Small packing lines put filled cartons into shipping cases by hand. Six cartons arrive in a row, well apart, and must go into the case close together. It is tiring work, and people are hard to find for it. These lines need a six-axis handling arm on a pedestal, with a suction tool that takes six cartons at once. Later, some users will fit heavier tools of their own and run a 22 mm conduit along the arm.

The arm works in a guarded cell, indoors at 5 to 40 °C, in paper dust, for two shifts a day. Its wrist gets knocked against case edges. After an emergency stop the arm must stay where it is and keep hold of the cartons. One missing carton must not make the others fall. Wiring follows IEC 60204-1. The control cabinet stands apart and is not part of this job.

| Need | Target or limit |
|---|---|
| Load on the tool flange, tool included | 20 kg |
| Cartons | six, each 78 × 56 × 94 mm and 0.25 kg, held by the 56 × 94 face |
| Carton spacing | any from 60 to 90 mm, changed during the swing |
| Radius, pedestal centre to wrist | at least 1.5 m, at all heights from 0.8 to 2.0 m |
| Swing | at least 150° each way |
| Quarter turn with full load | at most 1.5 s |
| Repeatability at the cartons | ±0.5 mm |
| Foot | within an 850 mm circle |
| Total mass | at most 600 kg |
| Tool face | ISO 9409-1-50-4-M6 |
| Supply | 220 V three-phase, 4.5 kW; 6 bar air and field bus from overhead in a 28 mm conduit |
| Volume | 200 a year |
| Cost | €20,000 ex works, tooling spread over 600 units |

**Design reasoning**

**Where the shoulder has to stand**

1. *Height.* The wrist works from 0.8 to 2.0 m, so I put the shoulder near the middle, at 1,445 mm: a 955 mm pedestal plus 490 mm of base and turret. The shoulder sits 210 mm ahead of the swing axis. The farthest corner is then √(1,290² + 645²) = 1,442 mm from it. A 400 mm pedestal would make that 1,702 mm, and the links and the J1 to J3 drives would grow.

2. *Links.* The upper arm is 780 mm. The forearm is 805 mm, set 205 mm above the elbow axis, so the span is 780 + √(805² + 205²) = 1,611 mm. The arm never has to lock straight within the working band.

3. *Pedestal.* It is a 349 × 9.5 mm tube with six gussets. At J2's peak of 3,000 N·m the bare tube tilts 3×10⁶ × 913 / (210,000 × 1.47×10⁸) = 0.00009 rad, or 0.18 mm at 2 m. A 219 × 8 mm tube would give about 0.9 mm. Filling the column with concrete would damp it cheaply, but adds about 188 kg and breaks the mass limit.

**What each axis must hold**

4. I estimate 38 kg for the upper arm, 40 for the elbow, 25 for forearm and wrist, and 20 for the load. The tool takes 9.8 kg of that load. The rest I place in the middle of the cartons, 234 mm ahead of the flange and 185 mm above its axis.

| Axis | Worst steady need, N·m | Motor × ratio, before losses | Reducer | Drive rating |
|---|---|---|---|---|
| J1 | about 600, quarter turn | 8 × 124.25 = 994 | 980 | 800 |
| J2 | 1,195, full stretch | 12 × 121 = 1,452 | 1,225 | 1,200 |
| J3 | about 400 | 4.9 × 105 = 515 | 412 | 410 |
| J4 | about 60 | 1.3 × 73 = 95 | 76 | 66 |
| J5 | about 60 | 1.3 × 80 = 104 | 63 | 63 |
| J6 | 24 | 0.64 × 80 = 51 | 34 | 34 |

J1: inertia is 38 × 0.6² + 40 × 1.05² + 25 × 1.62² + 20 × 2.12² = 213 kg·m², and the turn asks for 2.8 rad/s². J2: 9.81 × (38 × 0.39 + 40 × 0.84 + 25 × 1.41 + 20 × 1.91), with the tool tipped so that its load hangs farthest out.

5. *Reducers.* One arcminute at J1 is 0.6 mm at the cartons, so ordinary gearboxes are out. J1 to J3 get cycloidal reducers, and the wrist gets strain wave units. Their own bearings carry the links; at J5 a ball bearing across the fork helps. All six motors have brakes, meant to keep the arm in place after a stop.

**Weight far out, stiffness close in**

6. *One-sided upper arm.* A fork round each joint would need a second wall and bearing, and would stand in the way of the in-line J2 motor. One side costs some twist: 85 kg × 9.81 × 0.131 m = 109 N·m, small beside the bending.

7. *Materials.* Base, turret and upper arm are ductile iron, for stiffness. From the elbow on, the castings are A356 aluminium, since each kilogram at the elbow costs J2 about 8 N·m.

8. *Castings and cost.* Spread over 600 units, dies for the four aluminium links would weigh on the price. Sand patterns do not, and they allow cored hollows. Only the five large covers get injection moulds. The two fork covers share one pattern.

**Getting cables through six turning joints**

9. *J1 and J4* have hollow reducers, with the motor beside them on a spur pair. An in-line motor would be simpler but would block the middle. Ground sleeves keep the grease away from the cables.

10. *J2 and J3* have in-line motors. The harness is clamped on each joint's axis, so its loop takes the turn as twist.

11. *The wrist loom* is separate: six 4 mm leads from couplers in the elbow, replaceable without touching the main harness. Putting the J5 and J6 motors at the elbow with nested shafts would fill the forearm's bore. Instead J5's motor lies across the fork and drives by belt, and J6's hollow motor sits inside the wrist. A rotary joint passes air and cable to the tool.

12. *Base sockets* differ in size, gender or coding, so none can be mated wrongly.

**Holding six cartons and closing them up**

13. *Grip.* Two 25 mm cups hold each carton. At 0.6 bar they press with 2 × 491 × 0.06 = 59 N, which gives about 18 N of friction at 0.3. Weight and J1's top speed together ask for about 8 N. Each hose has a vacuum saver, meant to keep a missing carton from releasing the rest.

14. *Spacing.* A barrel cam moves six sliders, each with one pin in its own groove. Chained links would add up play from head to head. The cam needs two turns for 60 to 90 mm: 720° at 1,080°/s, or 0.67 s.

15. *Stops.* The stepper's power and the vacuum logic have separate 24 V rails. A stop cuts only the first.

**Ends of travel**

16. J1 meets a replaceable 20 mm pin in a polyurethane sleeve, at 2,400 / 0.196 = 12 kN. Steel buffers with thin polyurethane pads stop J2 and J3 before the castings touch.

**Making**

- Pedestal: cut, sawn and welded; the robot's seat is faced after welding.
- Links: sand cast round cores, then milled or turned.
- Large covers: moulded ABS. Small caps and cable liners: printed PA12.
- Brackets and lids: laser-cut steel. Tool plates: aluminium, anodised.
- Gears: hobbed and case-hardened, with ground seats.
- Bought: motors, reducers, bearings, belt, connectors, pitch changer, vacuum parts.

**Assembly and service**

1. Bolt the J1 reducer under the turret and the base under the reducer; set this foot on the pedestal's dowels.
2. Fit the J1 motor, the J2 drive and the upper arm.
3. Build the elbow with its J3 drive and bolt it on.
4. Build forearm and wrist on the bench, tension the belt, and join them to the elbow.
5. Fit the J4 gear case and motor through the elbow's rear opening.
6. Draw in harness and loom, mate the plugs, grease, close the covers, and set the zeros with gauges.
7. Fit the tool, which comes off whole by four screws, once its hose and plug are undone.

The encoders' backup cell is changed yearly through its own hatch.

**Check against the brief**

- 20 kg: to be tested. On estimated masses the worked loads stay inside every rating, but J2, J3 and J5 have almost no steady margin at their worst places, and J4 under a tenth. The parts must be weighed and the sums redone before release; an axis that then fails needs a larger drive or less reach. The users' own conduit is not in the sum, and a few kilograms of it would take J2 past its rating at full stretch. With it fitted, the controller must hold the wrist within 1.34 m of the shoulder axis, measured level, ahead and behind; that leaves 1.55 m of radius and takes at least 20 × 9.81 × 0.27 = 53 N·m off J2.
- Six cartons of 0.25 kg: met in the steady swing, with 18 N of friction for about 8 N. This tool is worked out for 1.5 kg of goods in all, and heavier goods need larger cups.
- Spacing: met, 60 to 90 mm.
- Radius: met; 1,686 mm at 0.8 m and 1,722 mm at 2.0 m.
- Swing: met, ±170°.
- Quarter turn: to be tested; about 600 of 800 N·m before the turret's and the motor's own inertia.
- Repeatability: to be tested.
- Foot: met, 740 mm.
- Mass: met by estimate, 518 kg.
- Tool face: met; four M6 on a 50 mm circle, a 31.5 mm recess and a 6 mm dowel hole.
- Supply: 220 V, air and conduit met. The field bus comes down the conduit too; its signal through the slip rings is to be tested. 4.5 kW to be tested, as the motors total 7.5 kW; the draw over the fastest cycle has to be worked out first.
- Volume: not shown. 200 a year is about four a week, which suits sand casting, with no die-cast link; machining and assembly hours have yet to be worked out.
- Emergency stop: the vacuum stays on, but that the brakes hold the arm isn't shown. J2's needs at least 1,195 / 121 = 9.9 N·m at the motor; all six brake torques must be specified before release. The grip under hard braking is to be tested.
- Missing carton: to be tested; each hose has its vacuum saver.
- Conduit along the arm: clamps met, loops missed. Four 22 mm clamps stand on the upper arm, two on the elbow and two on the forearm tube; with the first four alone, the conduit would hang free along the whole 805 mm forearm. The loops past J2, J3 and J4 and on to the tool, and the added weight on J3, which has only about 10 N·m to spare, have to be worked out; the model has no such loops.
- Knocks, heat, dust, two shifts and the wiring standard: to be tested. The J2 and J3 motor covers have vents, which let paper dust in, so both motors and their plugs are dust-tight, to IP65. Before release, their heat must be tested at 40 °C with dust in the covers; a larger frame would need wider wells in turret and elbow.
- Cost: not costed; that must be done against the €20,000 before release. Sand castings, few moulds and shared pieces serve it.

Other trade-offs: that the stops bear the drives' peak torque isn't shown. J1's unhardened pin bends at 12,200 × 21 / 785 = 326 MPa; pin, buffers and lugs have to be worked out. A crash at full speed is missed. Before release, J1 to J3 need energy-absorbing stops, which the model doesn't have, worked out for top speed and full load; at J1, links and load alone bring 0.5 × 213 × 3.6² = 1,380 J, and the stroke may cost some of the swing beyond 150°. The controller must limit acceleration to keep the tilting moments within 2,450 N·m at J1 and 580 N·m at J4. J6's motor runs at its 6,000 rpm limit at 450°/s.

design.py (build123d, millimetres) builds the pieces and their assembly, and ends with product, the parts list, where each made piece names the folder of its shop programs. Its other words: bodies: what moves as one, the first standing still; joins: how the copies of a body hold; joints: a tree, each at 0 in the pose drawn; couples: gears, screws, belts and cables; cables: drawn only; order: each copy with the way it comes from, and how far; show: about six seconds of the product at work; stands: false if it is held, hung or bolted down; mounted: what a wall, door or bench holds; yearly: how many are made in a year; spec: the ratings, loads, sizes and flows of such a product; drives: what moves each axis; tools: tool points with their payload; tolerances: datums, sizes and fits that matter, by piece. Part 1 of 6:

FILE: design.py
"""Six-axis handling arm, 20 kg, on a ribbed pedestal, with a suction tool that takes six cartons at once."""
import math
from bisect import bisect
from collections import namedtuple
from functools import cache
from itertools import accumulate

from build123d import *


# ---- Axes and pose
PEDESTAL_H = 955
J2_OUT, J2_UP = 210, 490  # the shoulder, ahead of J1 and above the mounting face
ARM_L = 780  # J2 to J3
J4_UP = 205  # J3 to the line of J4
FOREARM_L = 805  # J3 to the wrist centre, along J4
WRIST_L = 120  # wrist centre to the tool flange
YAW, ARM_RISE, FOREARM_DROP = 26, 25, 63
RANGES = {"J1": (-170, 170), "J2": (-100, 155), "J3": (-160, 86), "J4": (-200, 200), "J5": (-135, 135), "J6": (-360, 360)}  # from each axis's zero
STOCK = 3  # machining stock on castings
DRAFT = 1.5
FIT = 0.04  # off the shaft of every pilot and journal
BEARING_FLOAT = 0.3  # behind the outer ring of a support bearing, since the reducer sets the shaft's place
ZERO_HOLE = (4, 5.5)  # one on either side of a joint: a gauge with two pins enters both when the axis stands at zero

PITCH = {3: 0.5, 4: 0.7, 5: 0.8, 6: 1, 8: 1.25, 10: 1.5, 12: 1.75, 16: 2}
CLEAR = {3: 3.4, 4: 4.5, 5: 5.5, 6: 6.6, 8: 9, 10: 11, 12: 13.5, 16: 18}
HEAD = {3: 5.5, 4: 7, 5: 8.5, 6: 10, 8: 13, 10: 16, 12: 18, 16: 24}
HEX_KEY = {3: 2.5, 4: 3, 5: 4, 6: 5, 8: 6, 10: 8, 12: 10, 16: 14}
SINK = {3: 6.5, 4: 8, 5: 10, 6: 11, 8: 15, 10: 18, 12: 20, 16: 26}
BUTTON = {3: (5.7, 1.65, 2), 4: (7.6, 2.2, 2.5), 5: (9.5, 2.75, 3), 6: (10.5, 3.3, 4), 8: (14, 4.4, 5)}  # ISO 7380: head, height, key


def polar(r, angle):
    return r * math.cos(math.radians(angle)), r * math.sin(math.radians(angle))


def ring(pcd, count, start=0):
    return [polar(pcd / 2, start + 360 * k / count) for k in range(count)]


def corners(x, y):
    return [(x, y), (-x, y), (-x, -y), (x, -y)]


# ---- Pedestal
FLOOR_D, FLOOR_FLATS, FLOOR_T = 740, 730, 19.05
TOP_D, TOP_T, TOP_RAW = 590, 23, 25.4  # thickness at the faced seat, and as rolled
TOP_SEAT = 450  # width of the band that is faced after welding, deep enough to clean up
EYE_TAPS = corners(244, 89)  # M10 for lifting eyes
PLATE_HOLE = 250  # for cables, in both plates
COLUMN_D, COLUMN_WALL = 349.25, 9.525
COLUMN_H = PEDESTAL_H - TOP_T - FLOOR_T
GUSSETS, GUSSET_T, GUSSET_FOOT = 6, 9.53, 360
GUSSET_HOLE_R = 270
GUSSET_HOLES = {5: (696, 677), 6.6: (547, 433)}  # diameter: heights
GUSSET_TAPS = (783, 474)  # M4 in the outer edge, for guards
ANCHORS = ring(660, 8, 22.5)  # for M16 anchors
PLATE_BREAK = 0.5  # chamfer on the edges that hands and cables meet

# ---- Base; its front looks toward -y
BASE_H, BASE_R, BASE_BORE = 193, 179, 165
FOOT_X, FOOT_Y, FOOT_CUT, FOOT_T = 220, 187.5, 38, 24
FOOT_RELIEF = (210, 3)  # width, height
FOOT_BOLTS, FOOT_SINK = corners(167.5, 167.5), 15  # 335 square
FOOT_DOWELS = [(130, -170), (-130, -170)]
FOOT_DOWEL_D, FOOT_DOWEL_DEPTH, FOOT_SLOT_L = 12, 17, 14  # a hole places the foot on the first dowel; a slot toward it, H7 across, takes the second and only sets the turn
FOOT_EYES = corners(198, 100)  # M12 for the eye bolts that the arm is lifted by
DECK_LOW, DECK_Z = 48, 75  # underside and reducer seat of the deck
DECK_DRAINS = [polar(138, a) for a in (20, -20, -65, -115, -160, 160)]  # they also take the fixture's screws
PORT_Y, PORT_W, PORT_TOP = 212, 280, 160  # connector box
PORT_MID, PORT_OPENING, PORT_WAY = 88, (252, 88), 168  # the way leads on through the base's wall
PORT_SCREWS = corners(133, 52) + corners(66, 52)
PORT_PLATE = (PORT_W, 120, 4.76)
EARTH_AT, EARTH_DEPTH = (-66, 30), 16  # of the earth screw, on a boss inside the box
# Heavy-duty sockets, with room for their hoods' levers: J1 to J3, J4 to J6 and the brakes, encoders. No hood fits another's socket (IEC 60204-1, 13.4.5):
# the two of size 10B differ in their inserts and coding pins, and the encoders' is of size 6B and female
Socket = namedtuple("Socket", "at flange body cut screws contact places coding female")
POWER_SOCKET = Socket((-34, 0), 93, 73, 60, corners(16, 41.5), 3, [(x, y) for x in (-9, 0, 9) for y in (-20, 0, 20)], corners(13, 28.5)[::2], False)
WRIST_SOCKET = POWER_SOCKET._replace(at=(-98, 0), contact=1.6, places=[(x, y) for x in (-10.5, -3.5, 3.5, 10.5) for y in range(-24, 25, 6)], coding=corners(13, 28.5)[1::2])
ENCODER_SOCKET = Socket((30, 0), 80, 60, 48, corners(16, 35), 1.6, [(x, y + row) for y in (-8, 8) for row in (-4, 0, 4) for x in range(-10 if row else -8, 11, 4)], [], True)
SOCKETS = (POWER_SOCKET, WRIST_SOCKET, ENCODER_SOCKET)
SOCKET_W, SOCKET_T, SOCKET_CUT_W, SOCKET_DEPTH = 43, 4, 35, 14
BOARD_AT, BOARD_SIZE, BOARD_HOLES, STANDOFF_H = (96, 0), (50, 70, 1.6), corners(20, 30), 8  # encoder battery board
HATCH, HATCH_WINDOW, HATCH_SCREWS = (64, 94, 2.66), (53, 73), [(0, 41.5), (0, -41.5)]  # it carries the board, and comes off by itself
CELL_AT, CELL_PEGS = (5, 26), [(-1, -23.2), (11, 23.2)]  # plus end of the AA holder, and the holes for its pegs
J1_PIN_AT, J1_PIN, J1_PIN_SEAT = (0, 196), (20, 55), 24  # soft stop pin in the box's roof: it bears the drive's peak, but isn't worked out for a crash at full speed; it can be replaced
J1_BUFFER = (J1_PIN[0] - 0.6, 36, J1_PIN[1] - J1_PIN_SEAT)  # sleeve on the pin, met 1 degree beyond either end of the range
J1_ZERO = (45, 183, 202)  # turn on the base; heights on base and turret

Servo = namedtuple("Servo", "side length flange pilot pilot_h pcd screw shaft shaft_l key key_l end_tap bore cable outlet cap_taps")
CAP_TAPS = [(0, 14.5), (0, -14.5)]  # M3, in an encoder's end
J1_SERVO = Servo(130, 170, 14, 110, 6, 145, 8, 22, 47, 6, 28, 8, 0, 11, "sockets", [])
J2_SERVO = Servo(130, 177, 14, 110, 6, 145, 8, 22, 47, 6, 28, 8, 0, 11, "sockets", [])
J3_SERVO = Servo(100, 172, 10, 95, 3, 115, 8, 19, 40, 6, 25, 6, 0, 9, "sockets", [])
J4_SERVO = Servo(60, 122, 7, 50, 3, 70, 5, 14, 26, 5, 16, 5, 0, 6.5, "end", CAP_TAPS)
J5_SERVO = Servo(60, 118, 7, 50, 3, 70, 4, 14, 22, 5, 12, 0, 0, 6.5, "end", CAP_TAPS)
J6_SERVO = Servo(60, 88, 7, 50, 3, 70, 4, 22, 26, 3, 16, 0, 16, 6.5, "side", CAP_TAPS)
Plug = namedtuple("Plug", "thread d axis reach cable")
PLUGS, PLUG_THREAD_L = (Plug(23, 25, 38, 48, 11), Plug(12, 13, 17, 32, 5)), 8  # angled round plugs M23 and M12: power and brake; encoder
SOCKET_PLACES, LEAD_PLACES = (-12, 16), (-4, 4.5)  # of the same two, across the motor
END_PLUG, PLUG_NOSE = (28, 19, 12), (10, 12, 4)  # the flat plug on the end of the J4 motor; the nose that enters the socket, keyed by a cut corner
TOP_PLUG, TOP_PLUG_SHIFT, TOP_PLUG_LEADS = (38, 19, 12), 7, (21, 6.5)  # that of J5, whose leads leave upward, on either side of the loom
SIDE_PLUG, SIDE_PLUG_AT, SIDE_PLUG_TAPS = (16, 16, 6), 37, [(0, 12), (0, -12)]  # J6's socket lies flush with its flange, that far behind the face: under the support ring's bore
KEY_DEPTH = {3: (1.8, 1.4), 5: (3, 2.3), 6: (3.5, 2.8)}  # DIN 6885: in the shaft, in the hub

# ---- Harness
ENCODER_CABLE, EARTH_WIRE, AIR_HOSE, TOOL_CABLE = 5, 4, 6, 5
BASE_RUN, TURRET_RUN, ARM_RUN, ELBOW_RUN = 30, 28, 24, 20  # diameters of the bundle, which its bushes grip
GROMMET_HOLE, HARNESS_SLEEVE = 36, 26
# Where the harness passes a wall, a screwed plate presses the collar of a slit bush into a bored seat, so that the rubber closes on the bundle
CLAMP_SEAT, CLAMP_SQUEEZE, CLAMP_SCREWS = (44, 4), 0.7, [(28, 0), (-28, 0)]
CLAMP_D, CLAMP_EAR, CLAMP_HOLE, CLAMP_SLOT, CLAMP_T = 50, 6, 34, 12, 4.76  # the slot passes the thickest lead
# A stepped bracket holds the harness on the axis of J2, and another on that of J3: the loop beyond keeps its shape, and takes the turn as twist
HOLDER_T, HOLDER_W, HOLDER_FOOT, HOLDER_LEG, HOLDER_BAR, HOLDER_TIP = 4.76, 56, 136, 96, 154, 226  # radii of foot and leg; heights of bar and tip
HOLDER_SCREWS, HOLDER_CORNER, HOLDER_SADDLE, HOLDER_SPAN = [(121, 14), (121, -14)], 14, 216, 44
# The harness ends in the elbow. From there a loom of six thin, finely stranded leads runs through J4, and four of them through J5
LOOM_LEAD, FOREARM_RUN, WRIST_RUN = 4, 12.5, 10.5  # one lead; six and four in their braided sleeves
LOOM_T, LOOM_SADDLE, LOOM_SPAN, LOOM_SQUEEZE = 4.76, 15, 32, 0.3  # sheet of bracket and bridge; their saddles, and how far these press a rubber sleeve in
Coupler = namedtuple("Coupler", "thread at cables")  # each has a size of its own
COUPLERS = {"power": Coupler(20, (-116, 0), 2 * [J5_SERVO.cable]), "encoder": Coupler(16, (-84, 30), 2 * [ENCODER_CABLE]), "tool": Coupler(12, (-84, 0), [TOOL_CABLE]), "air": Coupler(10, (-116, 30), [AIR_HOSE])}
COUPLER_FRONT, COUPLER_REAR, LOCK_RING, STRAIGHT_PLUG_L, TOOL_PLUG = 16, 16, 3, 14, 8  # the tool's M8 plug passes the guard tube
LOOM_BRACKET, LOOM_LEG, LOOM_FOOT = [(-132, 50, 8), (-132, -22, 8), (-20, -22, 4), (-20, 26, 4)], (26, 50), 28  # x from the gear case's back, y from J4
LOOM_SADDLE_X, LOOM_FOOT_SCREWS = -28, [(29, 31), (29, 44)]  # the screws about J4, as on the gear case
BRIDGE, BRIDGE_SCREWS = (16, 85, 4), [(0, 37.5), (0, -37.5)]  # over the J5 motor's end

# ---- Cycloidal reducers: heights are measured from the case's seat toward the output
Cycloid = namedtuple("Cycloid", "od flange pcd screw spigot rear out carrier bore bolt bolts dowels cord")
J2_GROUP = [polar(68, a) for a in (-26, -8.7, 8.7, 26)] + [polar(47, a) for a in (13, -13)]  # one of three groups of bolts
J2_BOLTS = [polar(math.hypot(x, y), math.degrees(math.atan2(y, x)) + a) for a in (0, 120, 240) for x, y in J2_GROUP]
J1_GEARING = Cycloid(250, 22, 228, 10, 200, 22, 44, 176, 71, 12, ring(142, 9), [(-71, 0)], 3)
J2_GEARING = Cycloid(221, 18, 203, 10, 184, 41, 35, 164, 37, 10, J2_BOLTS, [polar(68, 60)], 3)
J3_GEARING = Cycloid(162, 16, 148, 8, 132, 34, 30, 112, 32, 12, ring(54, 6, 30), ring(90, 2, 90), 2)
CARRIER_DOWEL = (10, 24)  # they clock the carriers; at J3, whose bolt circle is small, they also bear the shock of an emergency stop
DOWEL_GRIP, DOWEL_SEAT = 0.015, 11.5  # m6, pressed to the bottom of its hole in the link; depth of the reamed part, beyond which its chamfer lies
# They are diamond pins, with their two lands along the bolt circle: the pilot alone centres the carrier, and the pin only sets its turn
DIAMOND_PLAY, DIAMOND_LAND, DIAMOND_FLANK = 0.01, 0.25, 30  # the head is g6, and relieved as in DIN 6321 C to lands of that share of its diameter
PIN_POSITION = 0.05  # zone of the pin's hole in the link, from the pilot
CASE_SCREWS = 12
PILOT_DEPTH = 4  # of a carrier in its link
INPUT_GEAR_IN = 8  # how far an input gear ends short of the carrier's face
CYCLOID_RATIO = {"J1": 36.75, "J2": 121, "J3": 105}

# ---- J1 drive, heights above the mounting face
J1_SEAT = DECK_Z + J1_GEARING.out
J1_MODULE, J1_WHEEL_TEETH, J1_PINION_TEETH = 2, 71, 21
J1_CENTRES = J1_MODULE * (J1_WHEEL_TEETH + J1_PINION_TEETH) / 2
J1_WHEEL_Z, J1_WHEEL_W, J1_WHEEL_BORE, J1_WHEEL_SCREWS = 153, 18, 66, ring(84, 6)
J1_PINION_W, J1_PINION_HUB = 20, 34
J1_ROOM_D, J1_ROOM_TOP, J1_MOTOR_Z = 160, 177, 200
J1_BEARING, J1_SEAL = (60, 78, 10), (45, 62, 8)
J1_SLEEVE_BORE, J1_SLEEVE_FLANGE, J1_SLEEVE_SCREWS = 38, (76, 6), ring(62, 3, 30)
J1_SLEEVE_RING, J1_SLEEVE_GROOVE = (42, 2), (12, 14.8)  # O-ring in the deck, squeezed 25%
J1_GREASE = (-26, -54)  # inlet, over the gears
J1_OUTLET_TURN, J1_OUTLET_R, J1_OUTLET_Z, J1_OUTLET_WALL = 20, 53, 36, (156, BASE_R)  # under the reducer, and from there by a hose to a plug in the base's wall
J1_SLEEVE_TOP, J1_INPUT_D, J1_INPUT_BORE = 206, 100, 50

# ---- Turret: x ahead, y away from the upper arm, z above the mounting face
SKIRT_R, SKIRT_LOW, SKIRT_TOP = 178, 195, 208
TURRET_WALL, TURRET_UNDER, TURRET_FLOOR, TURRET_BOSS_D = 12, 179, 194, 258
BOWL_R = 180
BOWL_LEAN = [(205, 3), (235, 29), (270, 57), (305, 81), (350, 107), (400, 124)]  # height, how far the front stands ahead
ROOF = [(-200, 284), (-156, 335), (-113, 364), (-59, 383), (-6, 391), (75, 391), (120, 387), (158, 371), (190, 338), (236, 272), (262, 232)]  # x, height
SCOOP = [(-186, 215), (-130, 249), (-101, 296)]  # y, z of the hollow that clears the upper arm
RIM_Z, RIM_TILT, RIM_END, FACET_LEAN = 318, 6.3, 75, 26  # seam of the cover, and the lean of the face above it
HUMP_BLEND, CHEEK_BLEND = 8, 7  # round the roof and along the scoop's lower edge; where the cheek rises from the roof
COVER_WALL, COVER_FLOOR, MOULD_DRAFT = 3, 4, 1  # of the moulded covers; the floor lies under their screws' heads
BOSS_WALL, SHUT_OFF = 1.8, 4  # round their screws' wells; lean of the faces where cavity and core shut on each other
TURRET_COVER_SCREWS = [(-152, -40), (-150, 58), (-92, 132), (56, -56)]
CHEEK_HALF, CHEEK_R, CHEEK_WALL = 47, 120, 16
CHEEK = [(88, 300, 0), (88, 610, 119.5), (331, 610, 119.5), (331, 396, 260), (178, 210, 0), (120, 210, 0)]  # x, z, corner radius
CHEEK_ROOM = [(104, 310, 0), (104, 490, 0), (314, 490, 0), (314, 402, 180), (215, 285, 0)]
J2_SEAT, J2_MOTOR_SEAT, J2_WELL, J2_SEAL = 49, -12, 172, (35, 52, 7)  # toward the upper arm from the middle plane
J2_COVER_D, J2_COVER_END = 178, -196
VENTS, VENT, PLUG_SLOT, PLUG_ROOM, GUN_HOLE = (26, 33, 40), (44, 3.5), 54, 18, 16  # in the motor covers: slots in the end, the slot that passes the plugs and its end beyond their axis, the way to the grease nipple
J2_GREASE, J2_SOCKET_TURN, J2_HOLDER_TURN = polar(74, 90), 180, 267
J2_STOP_AT, J2_STOP_TURN, J2_STOP_SIZE, J2_STOP_TOP = (34, -125), 30, (31, 27, 5), 75  # cast lug
J2_RING, J2_RING_PLAY = (222.5, 12), 0.3  # covers the heads of the reducer's screws: diameter, height
J2_ZERO = (150, 32)  # turn, and height on the cheek
STOP_LUG = [(182, 171, 3), (213, 171, 3), (213, 236, 0), (182, 236, 0)]  # x, z, corner radius
BOX_Y, BOX_LID_T = -184, 2.66
BOX = [(-142, 215, 8), (7, 215, 17), (-42, 300, 10), (-142, 300, 8)]  # x, z, corner radius
BOX_ROOM = [(-124, 228, 12), (-24, 228, 12), (-58, 287, 12), (-124, 287, 12)]
BOX_SCREWS = [(-134, 223), (-19, 229), (-47, 292), (-134, 292)]
BOX_PLUG_AT, BOX_PLUG_LEAN, BOX_PLUG_D = (-22, -152, 267), 30.6, 30
CONDUIT_AT, CONDUIT_D = (-110, -162, 300), 28
CONDUIT_SEAT, CONDUIT_THREAD, CONDUIT_HEX = 298.5, (36, 10, 1.5), (41, 4)  # its fitting: diameter, length and pitch; flats and height
TURRET_EXIT, TURRET_EXIT_LEAN = (108, 133, 390), 25  # where the harness leaves

# ---- Upper arm: x from J2 to J3, z from the middle plane outward. Rows: x, y0, y1, z0, z1, fullness, parting
ARM_INNER, ARM_PARTING, ARM_WALL = 92, 108, 8
ARM_ROWS = [(x, y0, y1, ARM_INNER, z1, (n, 7), ARM_PARTING) for x, y0, y1, z1, n in [
    (-100, -100, 100, 136, 7), (30, -96, 100, 141, 6.5), (140, -72, 101, 158, 4.2), (230, -58, 103, 167, 3.4), (330, -47, 103, 170, 3.2), (450, -42, 102, 170, 3.2),
    (560, -47, 100, 166, 3.4), (660, -61, 95, 151, 4.2), (750, -80, 86, 129, 6.5), (862, -82, 82, 124, 7)]]
ARM_END_R = (100, 82)
ARM_HOLLOW = (212, 574)
ARM_PORTS, ARM_PORT_Z = [(292, 22), (496, 26)], 86  # harness in and out
J2_FACE, J3_FACE = J2_SEAT + J2_GEARING.out, 80  # the two carriers' faces
J2_RECESS, J2_FLOOR = [(0, 0, 83), (150, 17, 43)], 123  # circles that the floor is drawn round
J3_RECESS, J3_FLOOR = [(624, 29, 37), (ARM_L, 0, 66)], 114
RECESS_DRAFT = 6
LOBE_D, LOBE_DEPTH, CAP_T, CAP_LIP, CAP_PLUG = 21, 15, 3, 1.5, 3.5
J3_POCKET = (74, 17)
# Two cast lugs on the inner face carry a buffer for each end of J2 and J3, met within 2 degrees beyond the range
ARM_LUGS = [([(113, 14), (144, 17.5), (144, 57.5), (113, 63.5)], 50, 63), ([(654, -49.5), (681, -32), (681, 26.5), (654, 43)], 69, 78.5)]  # corners, end, height of the buffers
BUFFER, BUFFER_STUD = (25, 20), (6, 12)  # they meet the turret's lug and its roof, and the elbow's two lugs
BUFFER_PAD = 3  # of polyurethane on a steel body: it gives so little that the arm halts short of the covers and castings
ARM_EARTH, ARM_ZERO_Z = (200, 22), 86
ARM_PLUGS = [((-41, 0), J2_FLOOR), ((ARM_L + 51, 0), J3_FLOOR)]  # grease outlets
GREASE_WAY, GREASE_HOLE = (7, 4), 5  # from each reducer's middle to its outlet: width and depth
PADS, PAD_SIZE, PAD_Z, PAD_PITCH = [(249, 20, 90), (548, 28, 83)], (60, 20), 172, 20  # x, y, turn
PAD_SINK = (10, 1.5)  # round the middle hole
BRACKETS = [(136, 13, J2_FLOOR, 3), (660, 23, J3_FLOOR, 171)]  # x, y, z, turn
BRACKET_L, BRACKET_W, BRACKET_NOSE, BRACKET_T, BRACKET_LIP = 92, 68, 46, 1.9, 14
SADDLES, SADDLE_D, SADDLE_W, SADDLE_SPAN = (-22, 32), 22, 13, 40
BRACKET_SCREWS = [(10, 25), (10, -25)]
FIXTURE_HOLES = [(21, 22), (21, -22), (33, 6), (33, -6)]  # under each bracket
SADDLE_SCREWS = [(x, y) for x in SADDLES for y in (SADDLE_SPAN / 2, -SADDLE_SPAN / 2)]

# ---- Elbow: origin on J3, x along the forearm, y toward the line of J4, z toward the upper arm
ELBOW_R, ELBOW_HALF, BARREL_R, BARREL_END, ELBOW_WALL = 103, 52, 85, 241, 9
NECK = [(-40, 88, 44), (0, 109, 48), (46, 130, 50), (81, 153, 53), (104, 178, 58), (122, 208, 64), (150, 236, 73), (172, 237, 77), (196, 237, 77)]  # y, front x, half width
BACK_OFF, BACK_TILT = 105, 19  # the rear face: distance from J3, lean
J3_SEAT = J3_FACE - J3_GEARING.out
J3_RING, J3_MOTOR_SEAT, J3_WELL, J3_SEAL = (184, 70), -4, 140, (30, 47, 7)  # all but the ring
J3_COVER_D, J3_COVER_END = 146, -184
J3_GREASE, J3_SOCKET_TURN, J3_HOLDER_TURN, J3_HOLDER_SEAT = polar(58, 0), 90, 48, -64
J3_ZERO, J4_ZERO = (180, 60), (8, 9)  # turn and height on the ring; behind and before the barrel's end
ELBOW_BLOCKS, ELBOW_BLOCK, ELBOW_BLOCK_TOP = [(24, 113, 78), (104, 62, 31)], (30, 23, 4), 88  # stop lugs of J3: x, y, turn
LUGS, LUG_L, LUG_W, LUG_TOP, LUG_TAPS, LUG_BLEND = (47, 115), 144, 22, 292, 120, 4
SIDE_AT, SIDE_R, SIDE_SEAT, SIDE_TOP, SIDE_TAIL = (97, J4_UP), 59, 116, 148, (-25, -52, 23)
SIDE_SCREWS = ring(90, 3, 10)
CAP, CAP_H, CAP_PEAK = [(88, 0, 48), (186, 0, 83)], 36, 172  # circles that the rear cap is drawn round; its height, and where
CAP_SCREWS = [(56, 0), (172, 68), (172, -68), (255, 0)]
ELBOW_ENTRY = (24, 216, -92)  # of the harness

# ---- J4 drive, along x of the elbow
BULKHEAD = (158, 172)
J4_FACE, J4_RECESS = 228, 146
J4_OD, J4_CASE_D, J4_CASE_L, J4_PILOT, J4_OUT_PILOT, J4_BORE, J4_RATIO = 142, 118, 28, 84, 92, 36, 50
J4_OUT_SCREWS = ring(132, 12, 15)
J4_CASE_SCREWS, J4_DOWEL = ring(100, 12, 15), (50, 0)  # they hold the reducer on the bulkhead; the dowel passes through it, and clocks reducer and gear case
GEAR_CASE_SCREWS = [*(polar(50, a) for a in range(-30, 211, 60)), (-35.5, -48), (35.5, -48)]
J4_MODULE, J4_WHEEL_TEETH, J4_PINION_TEETH = 1.5, 44, 30
J4_CENTRES = J4_MODULE * (J4_WHEEL_TEETH + J4_PINION_TEETH) / 2
J4_PINION_HUB = 28
J4_INPUT_END, J4_INPUT_D, J4_WHEEL_W, J4_WHEEL_SCREWS = 150, 56, 12, ring(46, 6)
GEAR_CASE_T, GEAR_CASE_WALL, GEAR_CASE_SPIGOT = 34, 8, 3
GEAR_CASE = [(0, 0, 58), (-24, -80, 10), (24, -80, 10)]
GEAR_CASE_PAD = [(0, 0, 58), (-14, -70, 24.5), (14, -70, 24.5)]  # on the bulkhead; it shuts the gear room all round
GEAR_ROOM = [(0, 0, 37), (0, -J4_CENTRES, 27)]
J4_GREASE = [(-28, -17), (28, -17)]  # inlet and outlet, in the case's back
J4_SLEEVE, J4_SLEEVE_FLANGE, J4_SLEEVE_SCREWS = (34, 28, 124), (49, 4), ring(42, 3, 90)  # outside, bore, length
J4_SLEEVE_RING, J4_SLEEVE_GROOVE = (31, 2), (3, 5.8)  # O-ring in the gear case's wall, squeezed 25%
J4_SEAL, SEAL_PLATE_T, SEAL_PLATE_SEAT = (34, 52, 8), 10, 15  # it shuts the ring between sleeve and reducer, inside the forearm tube

# ---- Forearm tube: z from the J4 reducer's face
TUBE_L, TUBE_R, COLLAR_R, COLLAR_Z, TUBE_WALL = 280, 52.5, 88, 15, 7.5
TUBE_FLARE = [(COLLAR_R, 18, 0), (87.7, 28, 5), (57, 58, 70), (54.6, 160, 0)]  # r, z, corner radius
TUBE_SEAM = (3, 0.8)  # where the flare ends: width, depth
TUBE_LIP, TUBE_PILOT, TUBE_SCREWS, TUBE_DOWEL = 14, 54, ring(72, 8, 22.5), (0, 37)
TUBE_PADS, TUBE_PAD, TUBE_PAD_R = (110, 240), (20, 58), 60  # for the saddles of a dress pack: z, size, distance from J4

# ---- Fork: origin at the wrist centre, x along the forearm, z along J5
FORK_BACK = J4_FACE + TUBE_L - FOREARM_L
FORK_NECK = [(FORK_BACK - 10, 52.5, 52.5, 2), (FORK_BACK, 52.5, 52.5, 2), (-262, 52.5, 55, 2.15), (-225, 52, 61, 2.7), (-190, 51, 63, 3.4), (-150, 48, 62, 4)]  # x, half depth, half width, fullness
CHEEKS = [(-180, 0, 49), (0, 0, 61)]
FORK_HALF, FORK_GAP, FORK_WALL = 66, 51, 7
FORK_THROAT = [(-136, -70, 0), (-98, 0, 60), (-136, 70, 0)]
FORK_COVER_H, FORK_COVER_WALL = 29, 4
FORK_COVER_SCREWS = [(x, s * y) for x, y in ((-58, 47), (-116, 43)) for s in (1, -1)]
FORK_WINDOW = (-169, 76, 63)  # for the J5 motor and the cables: middle, length, width
FORK_BORE, FORK_BORE_L, FORK_GUIDE = 40, 26, 28  # of the neck; the bore of its bush, which passes the loom's plugs
FORK_MARK, WRIST_MARK, ZERO_KEY = (65.5, 22), (63, 73, 18), 6  # notched pads: a key lies in both when J5 stands at zero. Tip and width; from, to and width

# ---- J5 drive, depths from the middle plane
J5_FACE, J5_OUT_D, J5_BODY_D, J5_OD, J5_FLANGE, J5_RATIO = 45, 64, 86, 106, 7, 80
J5_CASE_SCREWS, J5_OUT_SCREWS = ring(96, 8), ring(46, 8, 22.5)
BELT_PITCH, BELT_TEETH, BELT_W, PULLEY_TEETH = 5, 90, 9, 24  # HTD 5M
BELT_CENTRES = BELT_PITCH * (BELT_TEETH - PULLEY_TEETH) / 2
PULLEY_Z, PULLEY_W, PULLEY_R = 75, 13, PULLEY_TEETH * BELT_PITCH / (2 * math.pi)
MOTOR_PLATE = [(-33, -24, 0), (-14, -43, 8), (34, -43, 6), (34, 43, 6), (-14, 43, 8), (-33, 24, 0)]  # about the motor's axis
MOTOR_PLATE_T, MOTOR_PLATE_SLOTS, SLOT_L = 8, [(x, y) for x in (-8, 22) for y in (37.5, -37.5)], 4
TENSIONER_X, TENSIONER_SIZE, TENSIONER_SCREWS = -213, (9, 32, 8), [(0, 11), (0, -11)]
J5_BEARING, J5_BEARING_Z = (80, 100, 10), 54
RING_SCREWS, RING_PILOT, RING_BORE, RING_END, RING_SEAT = ring(67, 4, 45), 58, 48, 71, 14
CIRCLIP_GROOVE, CIRCLIP = (76.5, 2.65), (2.5, 7.4, 8.6, 3)  # DIN 471 for 80
# Two liners in the support ring clamp the loom on the axis of J5. It lies on their flare, keeps its bend and its length, and takes the turn as twist back to the bridge
LINER_BEND, LINER_THROAT, LINER_GRIP = 34, 50, (15, 44.5, 49.5)  # radius of the loom's middle line, and the height where it ends; diameter and heights of the seat for the bush
LINER_FLANGE, LINER_SCREWS = (70, 3), [(29, 11), (-29, 11)]

# ---- Wrist: origin at the wrist centre, x along J6, z along J5
WRIST_HALF, WRIST_BACK, WRIST_NOSE, WRIST_CAP_L = 49.5, -53, 85, 18
WRIST_ROWS = [(WRIST_BACK - STOCK, 51, 47, 4), (0, 52, 47.5, 4), (35, 51.5, 47.5, 3.2), (65, 50, 48.5, 2.2), (WRIST_NOSE + STOCK, 49, 49, 2)]  # x, half depth, half width, fullness
WRIST_CAP_SCREWS = [(y, z) for y in (43, -43) for z in (20, -20)]  # y, z
J6_MOTOR_SEAT, J6_BODY_D, J6_DEPTH, J6_OD, J6_FLANGE, J6_OUT, J6_OUT_D, J6_RATIO = 44, 72, 25, 89, 7, 19, 60, 80  # all but the flange
J6_CASE_SCREWS, J6_OUT_SCREWS = ring(81, 12, 15), ring(46, 8, 22.5)
J6_SET_SCREW, J6_PLUG_SEAT, J6_ZERO = 53, 51, 74  # the wave generator's set screw is reached through the grease port
J6_SEAL = (14, 22, 5)  # in the wave generator, on the guard tube
ROTARY, ROTARY_EAR, ROTARY_PORT = (50, 22), (12, 73, 12), (-4, 31.5, 16)  # rotary joint for the tool's air and cable, behind the encoder; its ports lie behind the casting
ROTARY_PLAY, ROTARY_END_PLAY = 0.2, 1  # of the guard tube in its shaft, each way
FLANGE_D, FLANGE_SKIRT = 89, 4
FLANGE_T, FLANGE_MARK = WRIST_L - WRIST_NOSE - J6_OUT, (132, 11)  # the zero mark: turn, height
ISO_TAPS, ISO_DOWEL, ISO_RECESS = ring(50, 4, 45), (0, 25), 31.5  # ISO 9409-1-50-4-M6
TOOL_DOWEL = (6, 28, 21, 0.012)  # diamond pin through adapter and back plate: diameter, length, head, oversize of its m6 shank
GUARD_TUBE, GUARD_SEAT, GUARD_PRESS, GUARD_SHOULDER = (14, 10.687, 165), 9, 0.04, 12  # ground outside, bore, length; pressed into the flange, up to a shoulder of that bore
GUARD_NOSE, GUARD_SLOT, GUARD_CONE, GUARD_BREAK = (12.6, 8), (4, 5), 15, 0.3  # the slotted end passes the lip seal untouched, a cone spreads the lip, and the slot drives the rotary joint

# ---- Tool: origin on the flange, x out, y along the row of heads
RAIL_Z, RAIL = 48, (3, 10)  # of the module: middle; height and width
ADAPTER_T, BACK_PLATE_T, BACK_PLATE_W, BACK_PLATE_Z = 13, 14, 160, (-49, 119)
TOOL_BORE = 18
TOOL_SCREWS = [(36, -3), (18, -32), (-18, -32), (-36, -3)]  # back plate to adapter, reached through the ledge, so that the tool comes off whole
LEDGE_T, LEDGE_SCREWS = 21, [(62, -24), (-62, -24)]
MODULE_X, MODULE_Z, MODULE_L, MODULE_END = (27, 98), (6, 70), 530, 14
MODULE_SCREWS = [(y, z) for y in (62, -62) for z in (18, 58)]
SPINDLE_AT, SPINDLE_D, LEADS = (66, 27), 22, (-37.5, -22.5, -7.5, 7.5, 22.5, 37.5)
FOLLOWER_D, GROOVE_DEPTH, GROOVE_TURN = 4, 3, 750  # each slider has one pin, in a groove of its own
HEAD_PITCH, PITCH_RANGE = 75, (60, 90)
SLIDER_FACE, SLIDER_W, SLIDER_SCREWS = 105, 44, [(y, z) for y in (12, -12) for z in (26, 60)]
STEPPER_SIDE, STEPPER_L, STEPPER_SCREWS = 60, 76, corners(23.6, 23.6)
CUP_PLATE_T, CUP_PLATE_Z, CUP_PLATE_W = 4.76, (16, 228), (40, 30)
STEMS, STEM_BODY, STEM_ROD = (207.5, 167.5), (83, 133), (73, 172)
CUP_D, CUP_END = 25, 195
CARTON, CARTON_Z = (78, 56, 94), 185
MANIFOLD_X, MANIFOLD_Z, MANIFOLD_L = (27, 103), (71, 109), 170
MANIFOLD_SCREWS = [(50, 90), (-50, 90)]
GALLERY_X, GALLERY_Z, GALLERY_D, PORT_PITCH = 56, 86, 12, 12.5
EJECTOR, EJECTOR_SCREWS = (68, 32, 24), [(38, 90), (90, 90)]
PORTS = [(k - 5.5) * PORT_PITCH for k in range(12)]
HEADS = [lead / (LEADS[1] - LEADS[0]) * HEAD_PITCH for lead in LEADS]
SENSOR_AT, CARTRIDGE = (-239, 42), (8, 12)
SENSOR_FACE, SENSOR_SEAT, SENSOR_END, SENSOR_LUG = 111, 117, 142, 18  # along x, and the width of its lug: the outer cup plate runs under its face at the widest pitch
ELBOW_AXIS, ELBOW_REACH, ELBOW_TURNS = 17, 22, (28, 0)  # the upper one is turned toward the middle, so that its hose passes the lower
HOSES = [((1, -24), (0, 24)), ((2, -32), (3, 28)), ((4, -46), (5, -39))]  # heads and ports from the middle outward: port and bow along x, of the upper hose and of the lower
JUNCTION_SCREWS = [(-248, 25.5), (-192, 25.5)]
JUNCTION_BOX, JUNCTION_AT = (24, 70, 37), (-220, 25.5)

# ---- Frames
MOUNT = Pos(0, 0, PEDESTAL_H)
TURRET = MOUNT * Rot(0, 0, -YAW)
J2_PLANE = Plane((J2_OUT, 0, J2_UP), (1, 0, 0), (0, -1, 0))  # in the turret
SHOULDER = TURRET * J2_PLANE.location
ARM = SHOULDER * Rot(0, 0, ARM_RISE)
ELBOW = ARM * Pos(ARM_L, 0, 0) * Rot(0, 0, -ARM_RISE - FOREARM_DROP)
AHEAD = polar(math.cos(math.radians(YAW)), FOREARM_DROP)  # +x as the elbow sees it, in its own plane
J4_ROLL = -math.degrees(math.atan2(math.sin(math.radians(YAW)), AHEAD[1]))
J5_BEND = math.degrees(math.acos(AHEAD[0]))
FORK = ELBOW * Pos(FOREARM_L, J4_UP, 0) * Rot(J4_ROLL, 0, 0)
WRIST = FORK * Rot(0, 0, J5_BEND)
TOOL = Pos((WRIST * Pos(WRIST_L, 0, 0)).position)
SIDE = Plane((0, 0, 0), (1, 0, 0), (0, -1, 0))  # x ahead, y up
BACK_FACE = Plane((*polar(BACK_OFF, 180 - BACK_TILT), 0), (*polar(1, 90 - BACK_TILT), 0), (*polar(1, 180 - BACK_TILT), 0))  # of the elbow
RIM = Plane((0, 0, RIM_Z)).rotated((0, -RIM_TILT, 0))  # of the turret
PORT_FACE = Plane((0, PORT_Y, PORT_MID), (-1, 0, 0), (0, 1, 0))  # of the base


def level(z, x=0, y=0, up=1):
    """A face at height z that looks up (1) or down (-1)."""
    return Plane((x, y, z), (1, 0, 0), (0, 0, up))


def across(x, y=0, z=0, out=1):
    """A face at x that looks along +x (1) or -x (-1); its own y is the piece's."""
    return Plane((x, y, z), (0, 0, -out), (out, 0, 0))


def upright(x, out=1):
    """A face of the tool at x; its own y is up."""
    return Plane((x, 0, 0), (0, out, 0), (out, 0, 0))


def radial(r, angle, z, x=0, y=0):
    """A face that looks away from an upright axis through x, y, at that radius and angle."""
    return Plane(Vector(*polar(r, angle), z) + (x, y), (0, 0, 1), (*polar(1, angle), 0))


def flipped(spots):
    """The same spots, seen from below."""
    return [(x, -y) for x, y in spots]


def moved(spots, x, y, turn=0):
    return [tuple((Pos(x, y) * Rot(0, 0, turn) * Pos(u, v)).position)[:2] for u, v in spots]


# ---- Sketches and plain bodies
def outline(*points):
    """A face through corners (x, y) or (x, y, radius)."""
    if sum(a[0] * b[1] - a[1] * b[0] for a, b in zip(points, points[1:] + points[:1])) < 0:
        points = points[::-1]
    edges, ends = [], []
    for before, here, after in zip(points[-1:] + points[:-1], points, points[1:] + points[:1]):
        p, r = Vector(*here[:2]), here[2] if len(here) > 2 else 0
        a, b = (Vector(*before[:2]) - p).normalized(), (Vector(*after[:2]) - p).normalized()
        half = math.radians(a.get_angle(b)) / 2
        ends.append((p + a * r / math.tan(half), p + b * r / math.tan(half)) if r else (p, p))
        edges.append([Edge.make_three_point_arc(ends[-1][0], p + (a + b).normalized() * (r / math.sin(half) - r), ends[-1][1])] if r else [])
    return Face(Wire([e for arc, this, ahead in zip(edges, ends, ends[1:] + ends[:1]) for e in (*arc, Edge.make_line(this[1], ahead[0]))]))


def round_about(circles, grow=0):
    """The face inside a band laid anticlockwise round circles (x, y, r)."""
    circles = [(Vector(x, y), r + grow) for x, y, r in circles]
    pairs = list(zip(circles, circles[1:] + circles[:1]))
    ways = [math.degrees(math.atan2((q - p).Y, (q - p).X) - math.acos((r - s) / (q - p).length)) for (p, r), (q, s) in pairs]
    edges = []
    for ((p, r), (q, s)), before, way in zip(pairs, ways[-1:] + ways[:-1], ways):
        edges.append(Edge.make_three_point_arc(*(p + Vector(polar(r, before + f * ((way - before) % 360))) for f in (0, 0.5, 1))))
        edges.append(Edge.make_line(p + Vector(polar(r, way)), q + Vector(polar(s, way))))
    return Face(Wire(edges))


def disc(d, x=0, y=0):
    return Pos(x, y) * Face(Wire.make_circle(d / 2))


def oblong(length, width, r=0, x=0, y=0):
    return outline(*[(x + u, y + v, r) for u, v in corners(length / 2, width / 2)])


def half_section(*profile):
    """The sketch of a turned piece, through corners (r, z) or (r, z, radius)."""
    return Plane.XZ * outline(*profile)


def turned(*profile):
    return Solid.revolve(half_section(*profile), 360, Axis.Z)


def hexagon(flats):
    return outline(*ring(flats / math.cos(math.pi / 6), 6))


def rod(d, z0, z1, x=0, y=0):
    return Solid.make_cylinder(d / 2, abs(z1 - z0), Plane((x, y, min(z0, z1))))


def prism(face, z0, z1):
    return Solid.extrude(Pos(0, 0, z0) * face, (0, 0, z1 - z0))


def drafted(face, z0, z1, edge=0, angle=DRAFT):
    """A cast pad that narrows from z0 to z1, with the far edge rounded."""
    with BuildPart() as pad:
        extrude(Pos(0, 0, z0) * face, amount=abs(z1 - z0), dir=(0, 0, z1 - z0), taper=angle)
        if edge:
            fillet(pad.faces().sort_by(Axis.Z)[-1 if z1 > z0 else 0].edges(), edge)
    return pad.part.solid()


def parted(face, half, edge=0):
    """A cast slab with draft to both sides of z = 0."""
    side = drafted(face, 0, half, edge)
    return side.fuse(side.mirror(Plane.XY)).solid()


# ---- Machined features; each cuts the piece that is being built, from a face that looks out of it
def cut(on, spots, *profile):
    tool = turned(*profile)
    add([on.location * Pos(x, y) * tool for x, y in spots], mode=Mode.SUBTRACT)


def point(d, angle=140):
    """Height of a drill's point: 140 degrees in carbide, 118 on the drill press."""
    return d / 2 / math.tan(math.radians(angle / 2))


def faced(on, area, height=STOCK + 2):
    """An open face: all that stands above it within the area (a diameter or a sketch) goes."""
    add(on.location * prism(disc(area) if isinstance(area, (int, float)) else area, 0, height), mode=Mode.SUBTRACT)


def pocketed(on, area, depth, above=0):
    add(on.location * prism(area, -depth, above), mode=Mode.SUBTRACT)


def bored(on, d, depth, lead=0.5, above=0):
    """A seat, H7 where something fits in it, with its lead-in."""
    mouth = [(d / 2 + lead, 0), (d / 2, -lead)] if lead else [(d / 2, above)]
    cut(on, [(0, 0)], (0, above), *mouth, (d / 2, -depth), (0, -depth))


def spigot(on, d, height, outer, lead=0.5):
    """A pilot that is left standing when the face round it is cut down, out to the outer diameter."""
    cut(on, [(0, 0)], (d / 2 - lead, 0), (outer / 2, 0), (outer / 2, -height), (d / 2, -height), (d / 2, -lead))


def back_faced(on, bore, d, depth, height=STOCK + 2):
    """The far side of a wall of that depth, cut through its bore."""
    cut(on, [(0, 0)], (0, -depth), (d / 2, -depth), (d / 2, -depth - height), (0, -depth - height))


def drilled(on, spots, d, depth, above=0, tip=140):
    cut(on, spots, (0, above), (d / 2, above), (d / 2, -depth), (0, -depth - point(d, tip)))


def sunk(on, spots, d, depth, above=0):
    """Counterbores."""
    cut(on, spots, (0, above), (d / 2, above), (d / 2, -depth), (0, -depth))


def zero_hole(on):
    drilled(on, [(0, 0)], *ZERO_HOLE, tip=118)


def ream_drill(d):
    return d - (0.5 if d > 13 else 0.2)


def reamed(on, spots, d, depth, tip=140):
    """On the mill, the drill goes 1 further than the reamer."""
    core, past = ream_drill(d), int(tip == 140)
    cut(on, spots, (0, 0), (d / 2, 0), (d / 2, -depth), *[(core / 2, -depth - k) for k in range(past + 1)], (0, -depth - past - point(core, tip)))


def tap_drill(m, pitch=None):
    return round(m - (pitch or PITCH[m]) + 0.01, 1)


def tapped(on, spots, m, depth, pitch=None, drill=None, tip=140):
    """Threads to that depth; the tap drill goes three pitches further, or as deep as given."""
    core, deep = tap_drill(m, pitch), drill or depth + 3 * (pitch or PITCH[m])
    cut(on, spots, (0, 0), (m / 2, 0), (m / 2, -depth), (core / 2, -depth), (core / 2, -deep), (0, -deep - point(core, tip)))


def teeth(module, count, backlash=0.1):
    """The section of an involute spur gear, 20 degrees, with a tooth on +x."""
    pitch_r, angle = module * count / 2, math.radians(20)
    base, tip, root = pitch_r * math.cos(angle), pitch_r + module, pitch_r - 1.25 * module
    half = lambda r: math.degrees((math.pi * module - 2 * backlash) / (4 * pitch_r) + math.tan(angle) - angle - math.tan(t := math.acos(min(base / r, 1))) + t)
    start, step, edges = max(base, root), 360 / count, []
    for k in range(count):
        flank = lambda side, radii: [polar(r, k * step + side * half(r)) for r in radii]
        radii = (start, start + 0.4 * (tip - start), tip)
        if base > root:
            edges.append(Edge.make_line(*flank(-1, (root, start))))
        edges.append(Edge.make_three_point_arc(*flank(-1, radii)))
        edges += [Edge.make_three_point_arc(*flank(-1, [tip]), polar(tip, k * step), *flank(1, [tip])), Edge.make_three_point_arc(*flank(1, radii[::-1]))]
        if base > root:
            edges.append(Edge.make_line(*flank(1, (start, root))))
        edges.append(Edge.make_three_point_arc(*flank(1, [root]), polar(root, (k + 0.5) * step), polar(root, (k + 1) * step - half(root))))
    return Face(Wire(edges))


def keyway(m):
    """The keyway in a hub for that motor's shaft, along +x."""
    reach = m.shaft / 2 + KEY_DEPTH[m.key][1]
    return oblong(reach, m.key, x=reach / 2)


def clamp_boss():
    """The outline of the cast boss under a harness clamp."""
    return round_about([circle for x, y in CLAMP_SCREWS for circle in ((x, y, CLAMP_EAR), (0, 0, CLAMP_D / 2))], STOCK)


def clamp_seat(on):
    faced(on, oblong(76, 58))
    bored(on, *CLAMP_SEAT)
    tapped(on, CLAMP_SCREWS, 4, 9)


# ---- Sculpted bodies
def section(x, y0, y1, z0, z1, n, mid, slope, side):
    """The outline across X at x: y0 to y1 wide at height mid, z0 to z1 high. n: 2 an ellipse, 3 full, 6 nearly square; (above, below) if they differ. Both halves lean in from mid by slope, the draft."""
    y, half, edges = (y0 + y1) / 2, (y1 - y0) / 2, []
    for high, power in zip((z1 - mid, z0 - mid), n if isinstance(n, tuple) else (n, n)):
        if abs(high) < 1e-6:
            edges.append(Edge.make_line((x, y1, mid), (x, y0, mid)))
            continue
        lean = min(slope * abs(high), 0.6 * half)
        turns = [k * math.pi / 400 for k in range(401)]
        rise = [abs(math.sin(t)) ** (2 / power) if 0 < k < 400 else 0 for k, t in enumerate(turns)]
        fine = [Vector(x, y + (half - lean * r) * math.copysign(abs(math.cos(t)) ** (2 / power), math.cos(t)), mid + high * r) for t, r in zip(turns, rise)]
        run = [0, *accumulate((b - a).length for a, b in zip(fine, fine[1:]))]
        spots = [(bisect(run, s := run[-1] * k / 12) - 1, s) for k in range(1, 12)]
        points = [fine[0], *(fine[i] + (fine[i + 1] - fine[i]) * ((s - run[i]) / (run[i + 1] - run[i])) for i, s in spots), fine[-1]]
        ways = [Vector(0, -lean, way * high).normalized() * (run[-1] / 12) for way in (1, -1)]
        edges.append(Edge.make_spline(points, ways, parameters=list(range(13)), scale=False))
    return Wire([edges[side < 0], Edge.make_line((x, y0, mid), (x, y1, mid))] if side else edges)

def rounded(s, depth, how):
    """Rows that close the end s over depth: a "dome", a barrel about "y" or "z" (which narrows at its tip, for draft), or "flat" with an edge of that radius."""
    x, y0, y1, z0, z1, n, mid = s
    y, out = (y0 + y1) / 2, []
    for f in (0.12, 0.2, 0.3, 0.4, 0.5, 0.6, 0.7, 0.8, 0.87, 0.93, 0.97, 0.99, 1):
        fy, fz = {"dome": (f, f), "y": (1, f), "z": (f, 1 - (1 - f) ** 4 * 1.3), "flat": (1, 1)}[how]
        edge = abs(depth) * (1 - f) * (how == "flat")
        out.append((x + depth * (1 - math.sqrt(1 - f * f)), y + (y0 - y) * fy + edge, y + (y1 - y) * fy - edge, mid + (z0 - mid) * fz + edge, mid + (z1 - mid) * fz - edge, n, mid))
    return out


def even(rows):
    """Rows at even steps, on curves that pass through the given ones and never overshoot them: a loft through uneven sections bulges."""
    flat = [(*r[:5], *(r[5] if isinstance(r[5], tuple) else (r[5], r[5])), r[6]) for r in rows]
    steps = [math.hypot(b[0] - a[0], max(abs(v - u) for u, v in zip(a[1:5], b[1:5]))) for a, b in zip(flat, flat[1:])]
    rates = [[(v - u) / h for u, v in zip(a, b)] for a, b, h in zip(flat, flat[1:], steps)]
    slopes = [rates[0], *([2 * p * q / (p + q) if p * q > 0 else 0 for p, q in zip(a, b)] for a, b in zip(rates, rates[1:])), rates[-1]]
    out, count = [], min(max(round(sum(steps) / 15), 20), 40)
    for i in range(count):
        s, k = i * sum(steps) / (count - 1), 0
        while k < len(steps) - 1 and s > steps[k]:
            s, k = s - steps[k], k + 1
        t, h = s / steps[k], steps[k]
        r = [(1 + 2 * t) * (1 - t) ** 2 * a + t * (1 - t) ** 2 * h * p + t * t * (3 - 2 * t) * b + t * t * (t - 1) * h * q for a, b, p, q in zip(flat[k], flat[k + 1], slopes[k], slopes[k + 1])]
        out.append((*r[:5], (r[5], r[6]), r[7]))
    return out


def laid(rows, wall, start, end, past):
    rows = [(*r[:5], r[5] if len(r) > 5 else 2.5, r[6] if len(r) > 6 else (r[3] + r[4]) / 2) for r in rows]
    if wall:
        slope = lambda k, i: (rows[min(k + 1, len(rows) - 1)][i] - rows[max(k - 1, 0)][i]) / (rows[min(k + 1, len(rows) - 1)][0] - rows[max(k - 1, 0)][0])
        rows = [(r[0], *(r[i] + wall * math.hypot(1, slope(k, i)) * (1 if i % 2 else -1) for i in range(1, 5)), *r[5:]) for k, r in enumerate(rows)]
    for way, how in ((1, start), (-1, end)):
        first, rest = (rows[0], rows[1:]) if way > 0 else (rows[-1], rows[-2::-1])
        first = (first[0] + way * (wall if how else -past * bool(wall)), *first[1:])
        rows = ((rounded(first, way * max(how[0] - wall, 1), how[1]) if how else [first]) + rest)[::way]
    return even(rows)


def body(rows, wall=0.0, start=None, end=None, side=0, past=1.0, draft=1.5, at=Plane.XY):
    """A smooth solid along X through rows (x, y0, y1, z0, z1, n, mid); n and mid may be left off; mid = z0 (a flat bottom) is for solid bodies with square or dome ends only.
    start, end: (depth, "dome", "y", "z" or "flat") closes that end inside the first or last x, round or with an edge radius, and the next row lies further in than depth; None cuts it square and leaves it open.
    With wall: the room inside, which runs past an open end. side: 1 or -1 gives only what lies above or below mid; a room then reaches 1 past it, so that a half shell is the one less the other. at: where X, Y and Z lie."""
    rows = [(*r[:6], r[6] - side * bool(wall)) for r in laid(rows, wall, start, end, past)]
    near = [(rows[max(k - 1, 0)], rows[min(k + 1, len(rows) - 1)]) for k in range(len(rows))]
    steep = [min(math.hypot(1, max(abs(b[1] - a[1]), abs(b[2] - a[2])) / (b[0] - a[0])), 4) for a, b in near]
    return Solid.make_loft([at * section(*r, math.tan(math.radians(draft)) * s, side) for r, s in zip(rows, steep)])


# ---- Pedestal
def floor_outline():
    with BuildSketch() as sketch:
        Circle(FLOOR_D / 2)
        RegularPolygon(FLOOR_FLATS / 2, 8, major_radius=False, rotation=22.5, mode=Mode.INTERSECT)
        Circle(PLATE_HOLE / 2, mode=Mode.SUBTRACT)
    return sketch.face()


def rim_edges(plate):
    return [edge for face in plate.faces().filter_by(Plane.XY) for edge in face.edges()]


def make_floor_plate():
    with BuildPart() as plate:
        extrude(floor_outline(), amount=FLOOR_T)
        chamfer(rim_edges(plate), PLATE_BREAK)
        drilled(level(FLOOR_T), ANCHORS, CLEAR[16], FLOOR_T + 1)
    return plate.part


def make_column():
    with BuildPart() as column:
        with BuildSketch():
            Circle(COLUMN_D / 2)
            Circle(COLUMN_D / 2 - COLUMN_WALL, mode=Mode.SUBTRACT)
        extrude(amount=COLUMN_H)
    return column.part


def gusset_outline():
    return outline((COLUMN_D / 2, 0), (GUSSET_FOOT, 0), (TOP_D / 2, COLUMN_H), (COLUMN_D / 2, COLUMN_H))


def make_gusset():
    with BuildPart() as gusset:
        extrude(gusset_outline(), amount=GUSSET_T)
        chamfer(gusset.edges().sort_by(SortBy.LENGTH)[-2:], PLATE_BREAK)
        for d, heights in GUSSET_HOLES.items():
            drilled(level(GUSSET_T), [(GUSSET_HOLE_R, y) for y in heights], d, GUSSET_T + 1)
        slope = Vector(TOP_D / 2 - GUSSET_FOOT, COLUMN_H).normalized()
        edge = Plane((GUSSET_FOOT, 0, GUSSET_T / 2), slope, (slope.Y, -slope.X, 0))
        tapped(edge, [(y / slope.Y, 0) for y in GUSSET_TAPS], 4, 8, tip=118)
    return gusset.part


def make_top_plate():
    with BuildPart() as plate:
        with BuildSketch():
            Circle(TOP_D / 2)
            Circle(PLATE_HOLE / 2, mode=Mode.SUBTRACT)
        extrude(amount=TOP_RAW)
        tapped(level(TOP_RAW), EYE_TAPS, 10, TOP_RAW + 2 * PITCH[10])
        faced(level(TOP_T), oblong(TOP_SEAT, TOP_D + 4))
        chamfer([edge for edge in rim_edges(plate) if edge.length > PLATE_HOLE / 2 and (edge.geom_type == GeomType.CIRCLE or edge.center().Z > TOP_T + PLATE_BREAK)], PLATE_BREAK)
        tapped(level(TOP_T), FOOT_BOLTS, 16, TOP_T + 2 * PITCH[16])
        reamed(level(TOP_T), FOOT_DOWELS, FOOT_DOWEL_D, TOP_T + 1)
    return plate.part


# ---- Base
def foot_outline():
    quarter = [(FOOT_X, FOOT_Y - FOOT_CUT), (FOOT_X - FOOT_CUT, FOOT_Y)]
    return outline(*[(sx * x, sy * y, 24) for sx, sy in corners(1, 1) for x, y in quarter[::sx * sy]])


@cache
def base_skin():
    slim = math.tan(math.radians(1))
    with BuildPart() as skin:
        add(drafted(foot_outline(), -STOCK, FOOT_T, 3))
        add(turned((0, 0), (BASE_R + 4.2, 0), (BASE_R + 4.2, FOOT_T), (BASE_R, FOOT_T, 4), (BASE_R - slim * (BASE_H - FOOT_T), BASE_H + STOCK), (0, BASE_H + STOCK)))
        add(drafted(oblong(PORT_W + 6, 120, 8, y=PORT_Y + STOCK + 2 - 60), -STOCK, PORT_TOP, angle=1))  # connector box
    return skin.part


@cache
def base_room():
    """The well for the reducer above the deck, the cable room under it, and the way between them."""
    pad = J1_GEARING.carrier / 2 + 10
    top, low = DECK_Z + PILOT_DEPTH + STOCK, DECK_LOW - STOCK
    (u, v), (inside, outside) = EARTH_AT, J1_OUTLET_WALL
    with BuildPart() as room:
        add(turned((0, BASE_H + 30), (BASE_BORE, BASE_H + 30), (BASE_BORE, DECK_Z - 4, 8), (pad + 8, DECK_Z - 4, 6), (pad, top), (pad - 14, top), (pad - 16, DECK_Z + STOCK), (18, DECK_Z + STOCK),
                   (18, low), (pad - 14, low), (pad, DECK_LOW + 7, 8), (BASE_BORE, DECK_LOW + 7, 8), (BASE_BORE, -30), (0, -30)))
        add(PORT_FACE.location * prism(oblong(PORT_WAY, PORT_OPENING[1], 12), -95, 30))
        add(PORT_FACE.location * prism(oblong(*PORT_OPENING, 12), -80, 30) - rod(2 * BASE_R, 0, BASE_H))
        add(PORT_FACE.location * prism(round_about([(u, v, 11), (u, v + 18, 11)]), -45, STOCK - EARTH_DEPTH), mode=Mode.SUBTRACT)  # boss for the earth screw
        add(grease_outlet().location * rod(22, inside - outside, -2), mode=Mode.SUBTRACT)
    return room.part


def grease_outlet():
    return radial(J1_OUTLET_WALL[1], J1_OUTLET_TURN, J1_OUTLET_Z)


def base_earth():
    return PORT_FACE.offset(-EARTH_DEPTH).shift_origin(PORT_FACE.from_local_coords((*EARTH_AT, -EARTH_DEPTH)))


def make_base():
    with BuildPart() as base:
        add(base_skin())
        add(base_room(), mode=Mode.SUBTRACT)
        drilled(level(DECK_Z), DECK_DRAINS, CLEAR[6], DECK_Z - DECK_LOW)
        under = level(0, up=-1)
        faced(under, oblong(2 * FOOT_X + 14, 2 * FOOT_Y + 50, y=-16), 2 * STOCK + 1)
        pocketed(under, oblong(FOOT_RELIEF[0], 84, 9, y=FOOT_Y - 35), FOOT_RELIEF[1])
        hole, slot = flipped(FOOT_DOWELS)
        reamed(under, [hole], FOOT_DOWEL_D, FOOT_DOWEL_DEPTH)
        pocketed(under, round_about([(slot[0] + side * (FOOT_SLOT_L - FOOT_DOWEL_D) / 2, slot[1], FOOT_DOWEL_D / 2) for side in (1, -1)]), FOOT_DOWEL_DEPTH)
        drilled(under, FOOT_BOLTS, CLEAR[16], FOOT_T - FOOT_SINK + 1)
        tapped(under, FOOT_EYES, 12, FOOT_T + 2 * PITCH[12], drill=FOOT_T + 4 * PITCH[12])
        deck = level(DECK_LOW, up=-1)
        faced(deck, J1_GEARING.carrier + 14)
        bored(deck, J1_SEAL[0], 2, 1)  # leads the sleeve's O-ring in
        tapped(deck, flipped(J1_SLEEVE_SCREWS), 5, 10)
        tapped(deck, flipped([polar(J1_OUTLET_R, J1_OUTLET_TURN)]), 10, 10, 1, DECK_Z - DECK_LOW + 1)
        faced(level(BASE_H), 2 * BASE_R + 4)
        seat = level(DECK_Z + PILOT_DEPTH)
        faced(seat, J1_GEARING.carrier + 28)
        bored(seat, J1_GEARING.carrier, PILOT_DEPTH)
        bored(level(DECK_Z), J1_SEAL[0], DECK_Z - DECK_LOW + 1)
        drilled(level(DECK_Z), J1_GEARING.bolts, CLEAR[12], DECK_Z - DECK_LOW + 1)
        reamed(level(DECK_Z), J1_GEARING.dowels, CARRIER_DOWEL[0], DOWEL_SEAT)
        pocketed(level(DECK_Z), round_about([(*polar(r, J1_OUTLET_TURN), GREASE_WAY[0] / 2) for r in (J1_SEAL[0] / 2 + 6, J1_OUTLET_R)]), GREASE_WAY[1])
        sunk(level(FOOT_T), FOOT_BOLTS, SINK[16], FOOT_SINK)
        reamed(level(PORT_TOP), [J1_PIN_AT], J1_PIN[0], J1_PIN_SEAT - 1.5)
        drilled(level(PORT_TOP - J1_PIN_SEAT), [J1_PIN_AT], 10, 6)  # to drive the pin out
        faced(PORT_FACE, oblong(PORT_W + 20, 2 * PORT_MID + 10), STOCK + 4)
        tapped(PORT_FACE, PORT_SCREWS, 5, 10)
        sunk(base_earth(), [(0, 0)], 24, 0, STOCK + 1)
        tapped(base_earth(), [(0, 0)], 6, 12)
        wall = J1_OUTLET_WALL[1] - J1_OUTLET_WALL[0]
        tapped(grease_outlet(), [(0, 0)], 10, wall + 2, 1, wall + 4, 118)
        zero_hole(radial(BASE_R - 2, *J1_ZERO[:2]))
    return base.part
